# Ladderback dining chair

**Who and why**
- For households that want a traditional armless chair at the dining table, light enough to move with one hand.
- It arrives ready to sit on and takes daily use for years: people lean back, hook their heels on the frame and lift it by its back.

**Comfort**
- Suits tables 730 to 760 mm high: seat 440 to 480 mm above the floor.
- Seat at least 430 mm wide at the front and 380 mm deep. It should give a little, without a loose cushion.
- Back leans 5 to 10 degrees and supports the sitter to at least 450 mm above the seat.

**Size and mass**
- Fits, assembled, in a carton 550 mm wide, 650 mm deep and 1,200 mm high inside.
- 7 kg at most.

**Strength and stability**
- 1,300 N down on the seat, together with 450 N rearward on the back, 300 mm above the seat.
- 400 N down where heels rest at the front.
- With 600 N on the seat, 175 mm in front of the back, it must not tip under 150 N rearward, 300 mm above the seat.
- On a flat floor, no foot more than 1 mm clear.

**Environment**
- Heated rooms, 30 to 65% relative humidity, mopped floors, spills wiped off.
- Sold in a satin colour.

**Volume and cost**
- 600 a year, in batches.
- Factory cost at most €150. Tooling must pay back within the first year.

## Design

## What the loads ask

The 450 N push acts about 767 mm above the floor. With the seat frame at 442 mm, each rear post sees 450 × 0.325 / 2 = 73 Nm there. This case sizes the back joints.

A woven seat also pulls its frame inward. If it sags 40 mm under 1,300 N, each of four rails takes 325 N down and roughly 325 × 220 / 40 = 1,800 N inward.

## Four choices that set the layout

| Choice | Alternative | At the brief's limits | Decision |
|---|---|---|---|
| Seat | Solid beech, 20 mm | 450 × 430 × 20 mm weighs 2.8 kg, against 0.9 kg of cord; the chair reaches about 9 kg | Woven paper cord |
| Rear feet | Straight below the seat | Tips at about 130 N | Feet kicked back 40 mm |
| Seat joints | Round tenons | The strength of a 12 × 32 mm oval needs 25 mm round, leaving 7 mm each side in a 40 mm post | Oval tenons |
| Slats | Sawn to their curve | Needs 60 mm plank for a 12 mm slat | Steam-bent board |

A moulded shell would also give a soft seat. But a press mould at an assumed €10,000 adds €17 a chair over 600 chairs, more than a tenth of the cost aim. I stay with posts, rungs and slats, made with bending forms and boring jigs.

The uprights stand 450 mm apart across and 430 mm front to back. With the cord, that gives a seat 493 mm wide and 431 mm deep to the front of the posts.

## A post that kicks back twice

The rear post is 40 mm round. It rakes 7.5 degrees below a knee at 305 mm, stands upright at the seat joints, and leans 6.5 degrees above 485 mm. Both bends have a 500 mm radius, 12.5 times the thickness, which is gentle for steamed beech.

The rear glides sit at the back of their soles, so the tipping edge lies 189 mm behind the 600 N load, if the back is taken as the slats' hollow front, carried down to the seat. That load gives 113 Nm and the chair's own weight about 13 Nm: 126 / 0.767 = 165 N to tip it.

## Four members meeting at one height

The weave needs all four rails level, so two of them meet in each upright at the same height. Narrow 12 mm slots spare the wood, and square shoulders on flats set the frame's size.

- **Rear post:** the side rail's 12 × 32 mm tenon runs 30 mm deep, whole. The rear rail's tenon stops 0.5 mm short of it, so the side rail can enter later. About 4,000 of the post's 6,280 mm³ section modulus remains: 73,000 / 4,000 = 18 MPa. Beech breaks at about 105.
- **Side rail's rear tenon:** even if it took the whole 73 Nm, 73,000 / 1,610 = 45 MPa. The cord's inward pull, which bends it across its 12 mm thickness, comes on top and isn't in this sum; work out both together before release.
- **Front leg:** the rail tenons are 12 × 20 mm. The side rail's runs 30 mm deep, whole, and the cross rail's stops 0.5 mm short of it, 14.5 mm deep. Mitred against each other they would average 20 mm, with an estimated 7 to 10 MPa in the side rail's glue, which fails near 10. Whole, its tenon brings that down to 20 / 30, about 5 to 7 MPa. Both sit 7 mm low, which leaves 13 to 18 mm of end grain above them, and 3 mm outboard, which lengthens the cross rail's.

The rails are 35 mm round. The cord's pull bends the longer ones by 1,830 × 0.414 / 8 = 95 Nm, or 22 MPa. A 22 mm dowel would see 91 MPa, too close to breaking.

Steel braces under the cord tie each side rail to a cross rail, so that a rail cannot creep out if its glue lets go.

## Rungs that take heels and racking

Eight rungs share one 22 mm dowel, which keeps cost down. Heels on the front foot rung give 400 × 0.41 / 4 = 41 Nm, or 39 MPa.

Nothing else enters the uprights at the height of the foot rung or the lower side rungs, so these go in 25 mm deep at practically full diameter. The stretcher joins the lower side rungs into an H. Its tenons are only 12 mm, because the rung that receives them is 22 mm.

## A back that follows the sitter

Three slats at 179 mm pitch carry the support up to shoulder height. Each hollows 48 mm and is 86 mm tall in the middle. They are 12 mm thick: with 18 mm slats the chair would weigh about 7.3 kg, over its 7. The tenons lie in line rather than along the curve, so the second post can be pressed straight on. To stay within the bent board, they are 6 mm thick and 12 mm long. If the posts held one slat's ends rigid under the whole push, its tenons would see 450 × 0.41 / 8 = 23 Nm, or 23,000 / 370 = 62 MPa.

## Making 600 a year

| Pieces | Material | Process and what it asks |
|---|---|---|
| Rear posts, 2 | Beech | Steam-bend plain round stock, then taper, bore and mortise; slots with round ends |
| Front legs, 2 | Beech | Turn, then bore and mortise in V-blocks; smooth profile |
| Finials, 2 | Beech | Turn with their pins; open coves |
| Slats, 3 | Beech | Steam-bend, rout to outline, tenon on end; one thickness, one curvature |
| Foot rung, lower side rungs, stretcher | Beech dowel | Cut, turn the ends; cross-bore the side rungs |
| Upper rungs, 4 | Beech dowel | Saw the mitres, rout the tenons; one tenon size |
| Seat rails, 4 | Beech dowel, bare | As the upper rungs, but without mitres, plus pilot holes; round, so they don't cut the cord |
| Corner braces, 4 | Mild steel S235 | Saw flat bar, drill, countersink, deburr, paint |
| Seat pads, 4 | Corrugated card | Cut on a steel-rule die |

Bought in: 4 mm twisted paper cord, two tacks, eight 4 × 30 mm wood screws and four nail-on glides. The glides lift the end grain 2 mm off a wet floor.

## Closing the frame, then weaving

1. Glue the slats, rear rail and rear rung into one post; press on the other.
2. Glue the stretcher between the lower side rungs, and enter this H into the back.
3. Add the side rails and upper side rungs.
4. Glue up the front separately and press it on. Square the frame on a flat table while it cures.
5. Glue in the finials, then paint.
6. Tack the cord's start, weave by hand, tucking in the pads halfway, then tack the end and seal the cord.
7. Screw on the braces and nail on the glides.

## Check against the brief

| Target | Verdict |
|---|---|
| Seat height 440 to 480 mm | Met: 464 mm at the edge, 468 in the middle, unloaded |
| Seat 430 × 380 mm | Met: 493 × 431 mm |
| Lean 5 to 10 degrees | Met: 6.5 |
| Support to 450 mm above the seat | Met: 498 mm at the top slat's ends, 550 at its crown |
| Carton 550 × 650 × 1,200 mm | Met: about 495 × 566 × 1,066 mm |
| 7 kg | To be tested; about 6.9 kg before paint and glue: 7.6 dm³ of beech × 0.72 = 5.5, cord 0.9, steel 0.2, card up to 0.3. Weigh a finished chair |
| 1,300 N and 450 N | To be tested; an estimated 5 to 7 MPa in the side rail's front joint, whose glue fails near 10; the rail tenons' bending under both loads is still to be worked out |
| 400 N under the heels | To be tested; 39 to 40 MPa in the front rungs |
| Years of leaning back, hooked heels and lifting by the back | Not shown; needs repeated loads on seat, back and front rungs, and lifts by the top slat and finials |
| No tipping at 150 N | To be tested; 165 N by the sum, and the back's flex takes some of that |
| Feet within 1 mm | To be tested on each chair |
| Seat gives a little, no cushion | To be tested; the cord is woven over thin card, with no loose part |
| Humidity, mopping and spills | To be tested |
| Satin colour | To be checked on a painted sample; the glued frame is painted grey-green |
| €150, tooling paid back in a year | Not costed; dowel stock, bent slats and the absence of moulds serve it, while hand weaving is the large item. Time the weaving and price the pieces, forms, jigs and the pads' die before release |

Weak spots of the chair as drawn:
- The rails' front joints have the least margin of those worked out so far: an estimated 5 to 7 MPa in the side rail's glue, which fails near 10, and only 14.5 mm of tenon on the cross rail. Test both rails' front joints first.
- The stretcher's 12 mm necks are not for standing on, yet nothing keeps a foot off them. This stays open: work them out under a foot's load and, if they are too weak, thicken them and the side rungs that receive them.
- The 12 mm slats flex (18 / 12)³ = 3.4 times as much as 18 mm ones would, so test the back with them.
- The braces take 0.14 kg of a mass that has about 0.1 kg left for paint and glue.
- The bends are drawn at their finished angles; the forms must allow for springback.
- One layer of card pads the seat.

design.py (build123d, millimetres) builds the pieces and their assembly, and ends with product, the parts list, where each made piece names the folder of its shop programs. Its other words: joins: how the copies of a body hold; order: each copy with the way it comes from, and how far; in_place: wound, tied or threaded where it sits; carries: the load of its use; yearly: how many are made in a year; spec: the ratings, loads, sizes and flows of such a product.

FILE: design.py
"""Ladderback side chair: a painted beech frame with a seat woven from paper cord."""
from collections import namedtuple
from math import asin, atan, cos, degrees, radians, sin, sqrt, tan

from build123d import *


# Frame: distances between axes, heights above the floor
WIDTH, DEPTH = 450, 430
POST_D = 40
POST_R = POST_D / 2
RAIL_Z, UPPER_RUNG_Z, FRONT_RUNG_Z, LOWER_RUNG_Z = 442, 368, 292, 120
RUNG_D = 22
RAIL_D = 35

# Glued round joints: the foot rung and the lower side rungs enter at their full diameter, and their flat tips bottom
BORE_DEPTH = 25
STRETCHER_BORE_D, STRETCHER_BORE_DEPTH = 12, 14
GLUE_PLAY, TIP_CHAMFER = 0.1, 1
SHOULDER_L = 3

# Glued oval tenons, where two members meet an upright at one height: narrow slots spare the upright, and the shoulders seat on flats
TENON_T, TENON_H, HEEL_H = 12, 20, 32
TENON_OUT = 3  # the rails' tenons lie outboard of the axis, which lengthens the cross rail's and the rear rail's
TENON_DROP = 7  # and low in the front legs, which leaves end grain above them
RAIL_SEAT, RUNG_SEAT, HEEL_REACH = 18, 16.5, 12  # from the upright's axis
SEAT_PLAY, TIP_ROOM, TENON_GAP, MITRE_CUT = 0.2, 1, 0.5, 2

# Front leg
LEG_TOP_Z, LEG_TOP_D, LEG_TOP_TAPER_L, DOME_H, DOME_EDGE_R = 463, 36, 40, 5, 3
LEG_FOOT_D, LEG_TAPER_L, FOOT_CHAMFER = 22, 135, 1

# Rear post: raked below the knee, upright at the seat, leaning above the waist
KNEE_Z, WAIST_Z, POST_BEND_R = 305, 485, 500
RAKE, LEAN = 7.5, 6.5
BACK_L = 520
POST_FOOT_D, POST_TAPER_L, FOOT_SPARE = 28, 115, 3

# Finial: heights above the post's top
FINIAL_H, EGG_D, EGG_Z, EGG_TIP_R = 65, 38, 38.5, 14.5
NECK_D, NECK_Z, NECK_R, COVE_R = 21, 16.5, 2, 25
COLLAR_D, COLLAR_H = 44, 4
PIN_BORE_D, PIN_L = 17.5, 24

# Slats: places along the back from the waist
SLAT_COUNT, SLAT_FIRST, SLAT_PITCH = 3, 90, 179
SLAT_T, SLAT_END_H, SLAT_EDGE_R, SLAT_BOW_R = 12, 70, 3, 470
SLAT_TOP_RISE, SLAT_TOP_CROWN_R = 59, 205
SLAT_BOTTOM_RISE, SLAT_BOTTOM_CROWN_R = 43, 185
SLAT_FORWARD = 7  # the slat's face meets the post this far in front of its axis, at the edge of the flat that its shoulder seats on
SLAT_TENON_T, SLAT_TENON_H, SLAT_TENON_L, SLAT_FRONT_SHOULDER = 6, 64, 12, 1  # a straight tenon that stays within the bent board

# Seat
CORD_D, WEAVE_MARGIN = 4, 15
CORD_RELIEF = 0.25
END_TURNS, END_RELIEF = 2, 1  # the last turns at each upright stand proud
SEAT_CROWN, SEAT_RIDGE_L, SEAM_W, SEAM_DEPTH = 4, 60, 8, 1.5
SEAT_UNDER_RISE = 35
PAD_BASE, PAD_TIP, PAD_H, PAD_T = 350, 50, 150, 4
TACK_D, TACK_L, TACK_HEAD_D, TACK_HEAD_H, TACK_FROM_POST = 1.5, 14, 5, 0.6, 90
GLIDE_D, GLIDE_H, GLIDE_NAIL_D, GLIDE_NAIL_L = 15, 2, 1.8, 14
GLIDE_BACK = 5.5  # the rear glides lie at the back of their soles, so that the chair tips about the foot's very edge

# Corner braces under the weave tie each side rail to a cross rail; their ends stand out below the cord
BRACE_W, BRACE_T = 20, 3  # painted flat steel bar
BRACE_L, BRACE_FROM_POST, BRACE_PITCH, BRACE_SINK = 75, 40, 56, 2  # drawn into the cord by their screws
SCREW_D, SCREW_L, SCREW_HEAD_D = 4, 30, 8
SCREW_HOLE_D, PILOT_D, PILOT_L = 4.5, 2.8, 31
SCREW_TILT = 10  # toward the rail's axis, so that the driver passes the rung below

# Worked out
PAST_AXIS = BORE_DEPTH - POST_R
FOOT_Y = (KNEE_Z - GLIDE_H) * tan(radians(RAKE))
LOWER_RUNG_Y = (KNEE_Z - LOWER_RUNG_Z) * tan(radians(RAKE))
LOWER_SPAN = DEPTH + LOWER_RUNG_Y
SHIN = Plane((0, FOOT_Y, GLIDE_H), x_dir=(1, 0, 0), z_dir=(0, -sin(radians(RAKE)), cos(radians(RAKE))))
BACK = Plane((0, 0, WAIST_Z), x_dir=(1, 0, 0), z_dir=(0, sin(radians(LEAN)), cos(radians(LEAN))))
SLAT_PLACES = [SLAT_FIRST + i * SLAT_PITCH for i in range(SLAT_COUNT)]
SLAT_SEAT = sqrt(POST_R**2 - SLAT_FORWARD**2)
SLAT_SHOULDER = WIDTH / 2 - SLAT_SEAT
SLAT_TIP = SLAT_SHOULDER + SLAT_TENON_L
SLAT_CENTRE_Y = -sqrt(SLAT_BOW_R**2 - SLAT_SHOULDER**2)
SLAT_TENON_Y = SLAT_FRONT_SHOULDER + SLAT_TENON_T / 2
WRAP_R = RAIL_D / 2 + CORD_D
PAD_FROM_RAIL = sqrt(PAD_T * (RAIL_D - PAD_T))
BRACE_Z = BRACE_SINK - WRAP_R - BRACE_T
STRETCHER_BORE = ((0, RUNG_D / 2, 0), (0, -1, 0), STRETCHER_BORE_D, STRETCHER_BORE_DEPTH)
LEFT, RIGHT = 1, -1  # as seen from the front: the way along x in which a leg's or post's cross joints open

# The ends with oval tenons: the member's diameter, its seat before and its tip beyond the upright's axis, the tenon's height and place
End = namedtuple("End", "d seat reach h out drop mitred")
HEEL_END = End(RAIL_D, RAIL_SEAT, HEEL_REACH, HEEL_H, TENON_OUT, 0, False)
REAR_END = HEEL_END._replace(reach=TENON_OUT - TENON_T / 2 - TENON_GAP)  # stops at the heel tenon's cheek
FRONT_END = HEEL_END._replace(h=TENON_H, drop=TENON_DROP)  # the side rail's, whole in the front leg too
CROSS_END = REAR_END._replace(h=TENON_H, drop=TENON_DROP)  # the front cross rail's, which stops at its cheek
RUNG_END = End(RUNG_D, RUNG_SEAT, TENON_T / 2 - MITRE_CUT, TENON_H, 0, 0, True)


def bore(mouth, way, d=RUNG_D, depth=BORE_DEPTH):
    """A flat-bottomed blind hole, open in front of its mouth."""
    return Solid.make_cylinder(d / 2, depth + d, Plane(Vector(mouth) - Vector(way) * d, z_dir=way))


def mortises(across, along, cross_rail, side_rail):
    """For an upright whose members leave across and along the chair: the middle of each seat and of its slot, the way out, the end it takes."""
    found = []
    for way, inward, rail in ((Vector(across), Vector(along), cross_rail), (Vector(along), Vector(across), side_rail)):
        for z, end in ((UPPER_RUNG_Z, RUNG_END), (RAIL_Z, rail)):
            seat = Vector(0, 0, z) + way * end.seat
            found.append((seat, seat - inward * end.out - Vector(0, 0, end.drop), way, end))
    return found


def mortise(seat, slot, way, end):
    with BuildPart() as room:
        with BuildSketch(Plane(slot, x_dir=(0, 0, 1), z_dir=way)):
            SlotOverall(end.h, TENON_T)
        extrude(amount=-end.seat - end.reach - TIP_ROOM)
        add(bore(seat, -way, end.d + SEAT_PLAY, 0))
    return room.part


def leg_joints(hand):
    bores = [((hand * POST_R, 0, FRONT_RUNG_Z), (-hand, 0, 0)), ((0, POST_R, LOWER_RUNG_Z), (0, -1, 0))]
    return bores, mortises((hand, 0, 0), (0, 1, 0), CROSS_END, FRONT_END)


def post_joints(hand):
    bores = [((0, LOWER_RUNG_Y - POST_R, LOWER_RUNG_Z), (0, 1, 0))]
    return bores, mortises((hand, 0, 0), (0, -1, 0), REAR_END, HEEL_END)


def sockets(bores, slots):
    return [bore(*b) for b in bores] + [mortise(*m) for m in slots]


def leg_outline():
    """Radius and height, from the middle of the foot to the crown of the dome."""
    rim = (LEG_TOP_D / 2, LEG_TOP_Z - DOME_H)
    with BuildLine() as outline:
        sole = Line((0, GLIDE_H), (LEG_FOOT_D / 2 - FOOT_CHAMFER, GLIDE_H))
        edge = Line(sole @ 1, (LEG_FOOT_D / 2, GLIDE_H + FOOT_CHAMFER))
        shaft = Line((POST_R, GLIDE_H + LEG_TAPER_L), (POST_R, LEG_TOP_Z - LEG_TOP_TAPER_L))
        TangentArc(shaft @ 0, edge @ 1, tangent=(0, -1))
        TangentArc(shaft @ 1, rim, tangent=(0, 1))
        TangentArc((0, LEG_TOP_Z), rim, tangent=(1, 0))
        fillet(outline.vertices().sort_by_distance(rim)[0], DOME_EDGE_R)
    return outline.wire()


def make_front_leg(hand):
    with BuildPart() as leg:
        with BuildSketch(Plane.XZ):
            with BuildLine():
                add(leg_outline())
                Line((0, GLIDE_H), (0, LEG_TOP_Z))
            make_face()
        revolve(axis=Axis.Z)
        add(sockets(*leg_joints(hand)), mode=Mode.SUBTRACT)
    return leg.part


def make_left_front_leg():
    return make_front_leg(LEFT)


def make_right_front_leg():
    return make_front_leg(RIGHT)


def post_taper():
    """Radius and height along the shin, from the full round down to below the floor."""
    with BuildLine() as taper:
        TangentArc((POST_R, POST_TAPER_L), (POST_FOOT_D / 2, -FOOT_SPARE), tangent=(0, -1))
    return taper.edge()


def make_rear_post(hand):
    ankle, top = SHIN.offset(POST_TAPER_L), BACK.offset(BACK_L)
    with BuildPart() as post:
        with BuildLine() as spine:
            FilletPolyline(ankle.origin, (0, 0, KNEE_Z), BACK.origin, top.origin, radius=POST_BEND_R)
        with BuildSketch(ankle):
            Circle(POST_R)
        sweep(path=spine.wire())
        with BuildSketch(Plane(SHIN.origin, x_dir=SHIN.x_dir, z_dir=-SHIN.y_dir)):
            with BuildLine():
                add(taper := post_taper())
                Polyline(taper @ 1, (0, -FOOT_SPARE), (0, POST_TAPER_L), taper @ 0)
            make_face()
        revolve(axis=Axis(SHIN.origin, SHIN.z_dir))
        split(bisect_by=Plane.XY.offset(GLIDE_H))
        chamfer(post.faces().sort_by(Axis.Z)[0].edges(), FOOT_CHAMFER)
        add(sockets(*post_joints(hand)), mode=Mode.SUBTRACT)
        add(bore(top.origin, -top.z_dir, PIN_BORE_D), mode=Mode.SUBTRACT)
        flat = Plane(BACK.origin, x_dir=BACK.y_dir, z_dir=BACK.x_dir).offset(hand * SLAT_SEAT)
        with BuildSketch(flat):
            with Locations([(0, s) for s in SLAT_PLACES]):
                Rectangle(POST_D, SLAT_END_H + SEAT_PLAY)
        extrude(amount=hand * POST_R, mode=Mode.SUBTRACT)
        with BuildSketch(flat):
            with Locations([(SLAT_TENON_Y - SLAT_FORWARD, s) for s in SLAT_PLACES]):
                SlotOverall(SLAT_TENON_H + SEAT_PLAY, SLAT_TENON_T + SEAT_PLAY, rotation=90)
        extrude(amount=-hand * (SLAT_TENON_L + TIP_ROOM), mode=Mode.SUBTRACT)
    return post.part


def make_left_rear_post():
    return make_rear_post(LEFT)


def make_right_rear_post():
    return make_rear_post(RIGHT)


def finial_outline():
    """Radius and height, from the collar's rim over cove, neck and egg to the tip."""
    neck, belly = (NECK_D / 2, NECK_Z), (EGG_D / 2, EGG_Z)
    rise, spread = FINIAL_H - EGG_TIP_R - EGG_Z, EGG_D / 2 - EGG_TIP_R
    flank_r = EGG_TIP_R + (rise**2 + spread**2) / (2 * spread)
    with BuildLine() as outline:
        bead = CenterArc((COLLAR_D / 2 - COLLAR_H / 2, COLLAR_H / 2), COLLAR_H / 2, -90, 150)
        RadiusArc(bead @ 1, neck, COVE_R)
        TangentArc(belly, neck, tangent=(0, -1))
        flank = JernArc(belly, (0, 1), flank_r, degrees(asin(rise / (flank_r - EGG_TIP_R))))
        TangentArc(flank @ 1, (0, FINIAL_H), tangent=flank % 1)
        fillet(outline.vertices().sort_by_distance(neck)[0], NECK_R)
    return outline.wire()


def make_finial():
    pin_r = (PIN_BORE_D - GLUE_PLAY) / 2
    with BuildPart() as finial:
        with BuildSketch(Plane.XZ):
            with BuildLine():
                add(finial_outline())
                Polyline((0, FINIAL_H), (0, -PIN_L), (pin_r, -PIN_L), (pin_r, 0), (COLLAR_D / 2 - COLLAR_H / 2, 0))
            make_face()
        revolve(axis=Axis.Z)
        chamfer(finial.edges().sort_by(Axis.Z)[0], TIP_CHAMFER)
    return finial.part


def slat_edge(height, rise, crown_r):
    """One long edge, seen from the front: level at the tenons, a hollow each side, a crown between."""
    angle = 2 * degrees(atan(rise / SLAT_SHOULDER))
    hollow_r = SLAT_SHOULDER / sin(radians(angle)) - crown_r
    with BuildLine() as edge:
        run = Line((-SLAT_TIP, height), (-SLAT_SHOULDER, height))
        for radius, turn in ((hollow_r, angle), (crown_r, -2 * angle), (hollow_r, angle)):
            run = JernArc(run @ 1, run % 1, radius, turn)
        Line(run @ 1, (SLAT_TIP, height))
    return edge.wire()


def slat_edges():
    return slat_edge(SLAT_END_H / 2, SLAT_TOP_RISE, SLAT_TOP_CROWN_R), slat_edge(-SLAT_END_H / 2, SLAT_BOTTOM_RISE, SLAT_BOTTOM_CROWN_R)


def long_edges(part):
    return [e for e in part.edges() if abs((e % 0.5).X) > 0.5]


def make_slat():
    """Bowed toward +y; its face meets the shoulders on y = 0, and the tenons lie in line, so that the back closes along x."""
    with BuildSketch() as bow:
        with Locations((0, SLAT_CENTRE_Y)):
            Circle(SLAT_BOW_R + SLAT_T)
            Circle(SLAT_BOW_R, mode=Mode.SUBTRACT)
    with BuildPart() as slat:
        with BuildSketch(Plane.XZ):
            with BuildLine():
                add(slat_edges())
                for x in (-SLAT_TIP, SLAT_TIP):
                    Line((x, -SLAT_END_H / 2), (x, SLAT_END_H / 2))
            make_face()
        extrude(amount=SLAT_TIP, both=True)
        extrude(bow.sketch, amount=SLAT_TIP, both=True, mode=Mode.INTERSECT)
        fillet(long_edges(slat), SLAT_EDGE_R)
        Box(2 * SLAT_SHOULDER, WIDTH, WIDTH, mode=Mode.INTERSECT)
        for side in (-1, 1):
            with BuildSketch(Plane.YZ.offset(side * SLAT_SHOULDER)):
                with Locations((SLAT_TENON_Y, 0)):
                    SlotOverall(SLAT_TENON_H, SLAT_TENON_T, rotation=90)
            extrude(amount=side * SLAT_TENON_L)
            chamfer(slat.faces().sort_by(Axis.X, reverse=side > 0)[0].edges(), TIP_CHAMFER)
    return slat.part


# Members with oval tenons: the span between the uprights' axes, and the ends at -x and +x
CROSS_RUNG, UPPER_SIDE_RUNG = (WIDTH, (RUNG_END, RUNG_END)), (DEPTH, (RUNG_END, RUNG_END))
CROSS_RAIL, REAR_RAIL = (WIDTH, (CROSS_END, CROSS_END)), (WIDTH, (REAR_END, REAR_END))
LEFT_SIDE_RAIL, RIGHT_SIDE_RAIL = (DEPTH, (HEEL_END, FRONT_END)), (DEPTH, (FRONT_END, HEEL_END))


def tenoned(span, ends):
    """A dowel along x; +y is the inside of the chair, which the mitres face."""
    with BuildPart() as rod:
        Cylinder(ends[0].d / 2, span - 2 * ends[0].seat, rotation=(0, 90, 0))
        for side, end in zip((-1, 1), ends):
            with BuildSketch(Plane.YZ.offset(side * (span / 2 - end.seat))):
                with Locations((-end.out, -end.drop)):
                    SlotOverall(end.h - GLUE_PLAY, TENON_T - GLUE_PLAY, rotation=90)
            extrude(amount=side * (end.seat + end.reach))
            if end.mitred:
                split(bisect_by=Plane((side * (span / 2 - TENON_GAP), 0, 0), z_dir=(-side, -1, 0)))
            else:
                chamfer(rod.faces().sort_by(Axis.X, reverse=side > 0)[0].edges(), TIP_CHAMFER)
    return rod.part


def rail_screws(span):
    """The heads of a rail's two brace screws; their shanks point along -z of these places."""
    along, inward = ((BRACE_FROM_POST + side * BRACE_PITCH / 2) / sqrt(2) for side in (1, -1))
    return [Pos(side * (span / 2 - along), inward, BRACE_Z) * Rot(X=180 + SCREW_TILT) for side in (-1, 1)]


def seat_rail(span, ends):
    with BuildPart() as rail:
        add(tenoned(span, ends))
        with Locations(rail_screws(span)):
            Hole(PILOT_D / 2, PILOT_L)
    return rail.part


def make_cross_rung():
    return tenoned(*CROSS_RUNG)


def make_upper_side_rung():
    return tenoned(*UPPER_SIDE_RUNG)


def make_cross_rail():
    return seat_rail(*CROSS_RAIL)


def make_rear_rail():
    return seat_rail(*REAR_RAIL)


def make_left_side_rail():
    return seat_rail(*LEFT_SIDE_RAIL)


def make_right_side_rail():
    return seat_rail(*RIGHT_SIDE_RAIL)


# Rungs with turned tenons: the length between the tips, the tenons' diameter and length
RUNG_TENON = (RUNG_D - GLUE_PLAY, BORE_DEPTH + 2)  # long enough for the raked post
FOOT_RUNG = (WIDTH + 2 * PAST_AXIS, *RUNG_TENON)
LOWER_SIDE_RUNG = (LOWER_SPAN + 2 * PAST_AXIS, *RUNG_TENON)
STRETCHER = (WIDTH - RUNG_D + 2 * STRETCHER_BORE_DEPTH, STRETCHER_BORE_D - GLUE_PLAY, STRETCHER_BORE_DEPTH)


def turned(length, tenon_d, tenon_l):
    tip, root, r = length / 2, length / 2 - tenon_l, tenon_d / 2
    with BuildPart() as rod:
        with BuildSketch():
            half = [(tip, 0), (tip, r - TIP_CHAMFER), (tip - TIP_CHAMFER, r), (root, r), (root - SHOULDER_L, RUNG_D / 2)]
            Polygon(*half, *[(-x, y) for x, y in reversed(half)], align=None)
        revolve(axis=Axis.X)
    return rod.part


def make_foot_rung():
    return turned(*FOOT_RUNG)


def make_stretcher():
    return turned(*STRETCHER)


def make_lower_side_rung():
    with BuildPart() as rung:
        add(turned(*LOWER_SIDE_RUNG))
        add(bore(*STRETCHER_BORE), mode=Mode.SUBTRACT)
    return rung.part


# A brace lies along x on z = 0, with its corner toward -y
BRACE_HOLES = [Pos(side * BRACE_PITCH / 2) * Rot(Z=side * 45) * Rot(X=180 + SCREW_TILT) for side in (-1, 1)]
BRACE_PLACES = [Pos(x * WIDTH / 2, y * DEPTH / 2, BRACE_Z) * Rot(Z=90 * n - 45) * Pos(Y=BRACE_FROM_POST)
                for n, (x, y) in enumerate(((-1, -1), (1, -1), (1, 1), (-1, 1)))]
SCREW_PLACES = [place * hole for place in BRACE_PLACES for hole in BRACE_HOLES]


def make_corner_brace():
    with BuildPart() as brace:
        Box(BRACE_L, BRACE_W, BRACE_T, align=(Align.CENTER, Align.CENTER, Align.MIN))
        with Locations(BRACE_HOLES):
            Hole(SCREW_HOLE_D / 2)
            Cone(0, SCREW_HEAD_D, SCREW_HEAD_D, mode=Mode.SUBTRACT)  # the countersink
    return brace.part


def make_brace_screw():
    with BuildPart() as screw:
        Cylinder(SCREW_D / 2, SCREW_L, align=(Align.CENTER, Align.CENTER, Align.MAX))
        Cone(SCREW_D / 2, SCREW_HEAD_D / 2, (SCREW_HEAD_D - SCREW_D) / 2, align=(Align.CENTER, Align.CENTER, Align.MAX))
    return screw.part


# The four fields of the seat: the middle of the rail with y inward, the rail's span, the run to the seam's end
CROSS_FIELD, SIDE_FIELD = (WIDTH, DEPTH / 2, SEAT_RIDGE_L), (DEPTH, (WIDTH - SEAT_RIDGE_L) / 2, 0)
FIELDS = [
    (Pos(0, -DEPTH / 2), CROSS_FIELD),
    (Pos(0, DEPTH / 2) * Rot(Z=180), CROSS_FIELD),
    (Pos(-WIDTH / 2, 0) * Rot(Z=-90), SIDE_FIELD),
    (Pos(WIDTH / 2, 0) * Rot(Z=90), SIDE_FIELD),
]
TACK_PLACES = [Pos(x, y, -WRAP_R) for x, y in ((-WIDTH / 2, DEPTH / 2 - TACK_FROM_POST), (0, DEPTH / 2))]


def top_slope(run):
    return degrees(atan(SEAT_CROWN / run))


def pad_place(run):
    return Rot(X=top_slope(run)) * Pos(0, PAD_FROM_RAIL, RAIL_D / 2 - PAD_T)


def make_seat_pad():
    with BuildPart() as pad:
        with BuildSketch():
            Polygon((-PAD_BASE / 2, 0), (PAD_BASE / 2, 0), (PAD_TIP / 2, PAD_H), (-PAD_TIP / 2, PAD_H), align=None)
        extrude(amount=PAD_T)
    return pad.part

def weave_field(span, run, ridge):
    """The strands of one rail: out along the top, round the rail and back underneath, with the crossing layer between."""
    half, rail_r, valley = span // 2 - WEAVE_MARGIN, RAIL_D / 2, WRAP_R - CORD_RELIEF
    crown, rise = top_slope(run), degrees(atan(SEAT_UNDER_RISE / run))
    slope, reach = Plane.XZ.rotated((crown, 0, 0)), run + 2 * CORD_D
    seam = [(half, WEAVE_MARGIN), (ridge / 2, run)]
    with BuildPart() as field:
        with BuildSketch(slope.offset(-PAD_FROM_RAIL)):
            with Locations((0, rail_r)):
                Rectangle(2 * half, PAD_T + CORD_D, align=(Align.CENTER, Align.MAX))
        extrude(amount=-run)
        Cylinder(rail_r, span, rotation=(0, 90, 0), mode=Mode.SUBTRACT)
        add(pad_place(run) * make_seat_pad(), mode=Mode.SUBTRACT)
        with BuildLine(Plane.YZ) as loop:
            wrap = CenterArc((0, 0), rail_r, 90 + crown, 180 - crown + rise)
            Line(wrap @ 0 - (wrap % 0) * reach, wrap @ 0)
            Line(wrap @ 1, wrap @ 1 + (wrap % 1) * reach)
        with BuildSketch(slope.offset(-reach)):
            with BuildLine():
                for x in range(CORD_D - half, half - CORD_D, CORD_D):
                    last = abs(x + CORD_D / 2) > half - (END_TURNS + 1) * CORD_D
                    SagittaArc((x, valley), (x + CORD_D, valley), END_RELIEF if last else CORD_RELIEF)
                for end in (1, -1):
                    RadiusArc((end * (half - CORD_D), valley), (end * half, rail_r), end * CORD_D)
                Line((half, rail_r), (-half, rail_r))
            make_face()
        sweep(path=loop.wire())
        with BuildSketch():
            Polygon((0, -RAIL_D), (half, -RAIL_D), *seam, *([(0, run)] if ridge else []), align=None)
            mirror(about=Plane.YZ)
        extrude(amount=RAIL_D, both=True, mode=Mode.INTERSECT)
    return field.part


def seam_groove(start, end):
    """The dip where the strands of two fields cross."""
    way = Vector(end) - Vector(start)
    with BuildPart() as groove:
        with BuildSketch(Plane(start, x_dir=Vector(0, 0, 1).cross(way), z_dir=way)):
            Polygon((0, -SEAM_DEPTH), (SEAM_W, SEAM_DEPTH), (-SEAM_W, SEAM_DEPTH), align=None)
        extrude(amount=way.length)
    return groove.part

def make_seat_weave():
    # The cord as it lies when woven; its twist and its knots are left out
    fields = {sizes: weave_field(*sizes) for sizes in (CROSS_FIELD, SIDE_FIELD)}
    ends = {sx: (sx * SEAT_RIDGE_L / 2, 0, WRAP_R + SEAT_CROWN) for sx in (-1, 1)}
    seams = [seam_groove((sx * WIDTH / 2, sy * DEPTH / 2, WRAP_R), ends[sx]) for sx in (-1, 1) for sy in (-1, 1)]
    posts = [place * Cylinder(POST_R + GLUE_PLAY, 2 * RAIL_D) for place in GridLocations(WIDTH, DEPTH, 2, 2)]
    tacks = [place * make_tack() for place in TACK_PLACES]
    screws = [place * make_brace_screw() for place in SCREW_PLACES]
    braces = [place * make_corner_brace() for place in BRACE_PLACES]
    with BuildPart() as weave:
        add([place * fields[sizes] for place, sizes in FIELDS], clean=False)
        add(seams + posts + tacks + braces, mode=Mode.SUBTRACT, clean=False)
        add(screws, mode=Mode.SUBTRACT, clean=False)
    return weave.part


def nail(head_d, head_h, d, length):
    """The head lies under z = 0, the shank points up."""
    with BuildPart() as piece:
        Cylinder(head_d / 2, head_h, align=(Align.CENTER, Align.CENTER, Align.MAX))
        Cylinder(d / 2, length, align=(Align.CENTER, Align.CENTER, Align.MIN))
    return piece.part


def make_tack():
    return nail(TACK_HEAD_D, TACK_HEAD_H, TACK_D, TACK_L)


def make_glide():
    return nail(GLIDE_D, GLIDE_H, GLIDE_NAIL_D, GLIDE_NAIL_L)


if __name__ == "__main__":
    side, front, rear = WIDTH / 2, -DEPTH / 2, DEPTH / 2
    back = Pos(0, rear) * BACK.location
    sides = [Pos(-side, 0) * Rot(Z=-90), Pos(side, 0) * Rot(Z=90)]
    finial, slat, cross_rung = make_finial(), make_slat(), make_cross_rung()
    upper_rung, lower_rung = make_upper_side_rung(), make_lower_side_rung()
    pad, tack, glide = make_seat_pad(), make_tack(), make_glide()
    brace, screw = make_corner_brace(), make_brace_screw()
    assembly = Compound(children=[
        Pos(-side, rear) * make_left_rear_post(),  # Left rear post-1
        Pos(side, rear) * make_right_rear_post(),  # Right rear post-1
        Pos(-side, front) * make_left_front_leg(),  # Left front leg-1
        Pos(side, front) * make_right_front_leg(),  # Right front leg-1
        *[back * Pos(x, 0, BACK_L) * finial for x in (-side, side)],  # Finial
        *[back * Pos(0, -SLAT_FORWARD, s) * slat for s in SLAT_PLACES],  # Slat
        Pos(0, front, FRONT_RUNG_Z) * make_foot_rung(),  # Foot rung-1
        Pos(0, front, UPPER_RUNG_Z) * cross_rung,  # Cross rung-1
        Pos(0, rear, UPPER_RUNG_Z) * Rot(Z=180) * cross_rung,  # Cross rung-2
        Pos(0, front, RAIL_Z) * make_cross_rail(),  # Cross rail-1
        Pos(0, rear, RAIL_Z) * Rot(Z=180) * make_rear_rail(),  # Rear rail-1
        Pos(Z=RAIL_Z) * sides[0] * make_left_side_rail(),  # Left side rail-1
        Pos(Z=RAIL_Z) * sides[1] * make_right_side_rail(),  # Right side rail-1
        *[Pos(Z=UPPER_RUNG_Z) * place * upper_rung for place in sides],  # Upper side rung
        *[Pos(0, LOWER_RUNG_Y / 2, LOWER_RUNG_Z) * place * lower_rung for place in sides],  # Lower side rung
        Pos(0, LOWER_RUNG_Y / 2, LOWER_RUNG_Z) * make_stretcher(),  # Stretcher-1
        Pos(Z=RAIL_Z) * make_seat_weave(),  # Seat weave-1
        *[Pos(Z=RAIL_Z) * place * pad_place(run) * pad for place, (_, run, _) in FIELDS],  # Seat pad
        *[Pos(Z=RAIL_Z) * place * tack for place in TACK_PLACES],  # Tack
        *[Pos(Z=RAIL_Z) * place * brace for place in BRACE_PLACES],  # Corner brace
        *[Pos(Z=RAIL_Z) * place * screw for place in SCREW_PLACES],  # Brace screw
        *[Pos(x, y, GLIDE_H) * glide for y in (front, rear + FOOT_Y + GLIDE_BACK) for x in (-side, side)],  # Glide
    ])

# The frame is painted as one after gluing; each piece lists the paint, with its joints bare
PAINT = "#6f7b76 paint"
PAINTED = ["Left rear post", "Right rear post", "Left front leg", "Right front leg", "Finial", "Slat", "Foot rung", "Cross rung", "Upper side rung", "Lower side rung", "Stretcher"]
BARE = ["Cross rail", "Rear rail", "Left side rail", "Right side rail"]
HANDS = {1: "Left", 2: "Right"}
BACK_TIES = ["Slat-1", "Slat-2", "Slat-3", "Rear rail-1", "Cross rung-2"]
FRONT_TIES = ["Cross rail-1", "Cross rung-1", "Foot rung-1"]
SIDE_TIES = {hand: [f"{hand} side rail-1", f"Upper side rung-{n}", f"Lower side rung-{n}"] for n, hand in HANDS.items()}

product = {
    "name": "Ladderback side chair with rush seat",
    "yearly": 600,
    "pieces": {
        **{name: {"folder": name.lower().replace(" ", "_"), "material": "beech", "finish": PAINT if name in PAINTED else "beech"} for name in PAINTED + BARE},
        "Corner brace": {"folder": "corner_brace", "material": "mild steel S235", "finish": PAINT},
        "Brace screw": {"bought": f"WOOD {SCREW_D}x{SCREW_L}"},
        "Seat pad": {"folder": "seat_pad", "material": "card", "finish": "brown card"},
        # Only the cord is bought: it is woven on the frame by hand and then sealed
        "Seat weave": {"bought": "twisted paper cord 4 mm (fibre rush), from the reel", "material": "paper cord", "finish": "#dcb887 cord", "grams": 900},
        "Tack": {"bought": "upholstery tack (nail) 1.5 x 14", "material": "steel", "finish": "blackened steel", "grams": 0.3},
        "Glide": {"bought": "furniture glide nail 1.8 x 14, head 15", "material": "steel", "finish": "nickel", "grams": 2},
    },
    "joins": [
        *[[tie, f"{hand} rear post-1", "glue"] for tie in BACK_TIES for hand in HANDS.values()],
        *[[tie, f"{hand} front leg-1", "glue"] for tie in FRONT_TIES for hand in HANDS.values()],
        *[[tie, f"{hand} {upright}-1", "glue"] for hand, ties in SIDE_TIES.items() for tie in ties for upright in ("rear post", "front leg")],
        *[["Stretcher-1", f"Lower side rung-{n}", "glue"] for n in HANDS],
        *[[f"Finial-{n}", f"{hand} rear post-1", "glue"] for n, hand in HANDS.items()],
        *[["Seat weave-1", f"{rail}-1", "tie"] for rail in BARE],
    ],
    "order": [
        {"put": ["Left rear post-1"]},
        {"put": BACK_TIES, "from": [1, 0, 0], "travel": 40},
        {"put": ["Right rear post-1"], "from": [1, 0, 0], "travel": 40},
        {"group": "H stretcher", "steps": [
            {"put": ["Lower side rung-1"]},
            {"put": ["Stretcher-1"], "from": [1, 0, 0], "travel": 30},
            {"put": ["Lower side rung-2"], "from": [1, 0, 0], "travel": 30}]},
        {"put": ["@H stretcher"], "from": [0, -1, 0], "travel": 40},
        {"put": ["Left side rail-1", "Right side rail-1", "Upper side rung-1", "Upper side rung-2"], "from": [0, -1, 0], "travel": 40},
        {"group": "front", "steps": [
            {"put": ["Left front leg-1"]},
            {"put": FRONT_TIES, "from": [1, 0, 0], "travel": 40},
            {"put": ["Right front leg-1"], "from": [1, 0, 0], "travel": 40}]},
        {"put": ["@front"], "from": [0, -1, 0], "travel": 40},
        {"put": ["Finial-1", "Finial-2"], "from": list(BACK.z_dir), "travel": 40},
        # The first tack starts the cord, and the pads are tucked in while the seat is half woven
        {"put": [f"Seat pad-{n}" for n in range(1, 5)], "from": [0, 0, 1], "travel": 40},
        {"put": ["Seat weave-1"], "in_place": "wound"},
        {"put": ["Tack-1", "Tack-2"], "from": [0, 0, -1], "travel": 20},
        *[{"put": [f"Corner brace-{n}"], "path": [[0, 0, -15], list(Plane(place).y_dir * 60), [0, 0, -RAIL_Z]]} for n, place in enumerate(BRACE_PLACES, 1)],
        *[{"put": [f"Brace screw-{n}"], "from": list(Plane(place).z_dir), "travel": SCREW_L} for n, place in enumerate(SCREW_PLACES, 1)],
        {"put": [f"Glide-{n}" for n in range(1, 5)], "from": [0, 0, -1], "travel": 20},
    ],
    "carries": [{"on": ["Seat weave-1"], "newtons": 1300}],
    "spec": {"size": [494, None, 1066], "loads": [{"on": "Slat-2", "newtons": 450, "way": [0, 1, 0]}]},
}
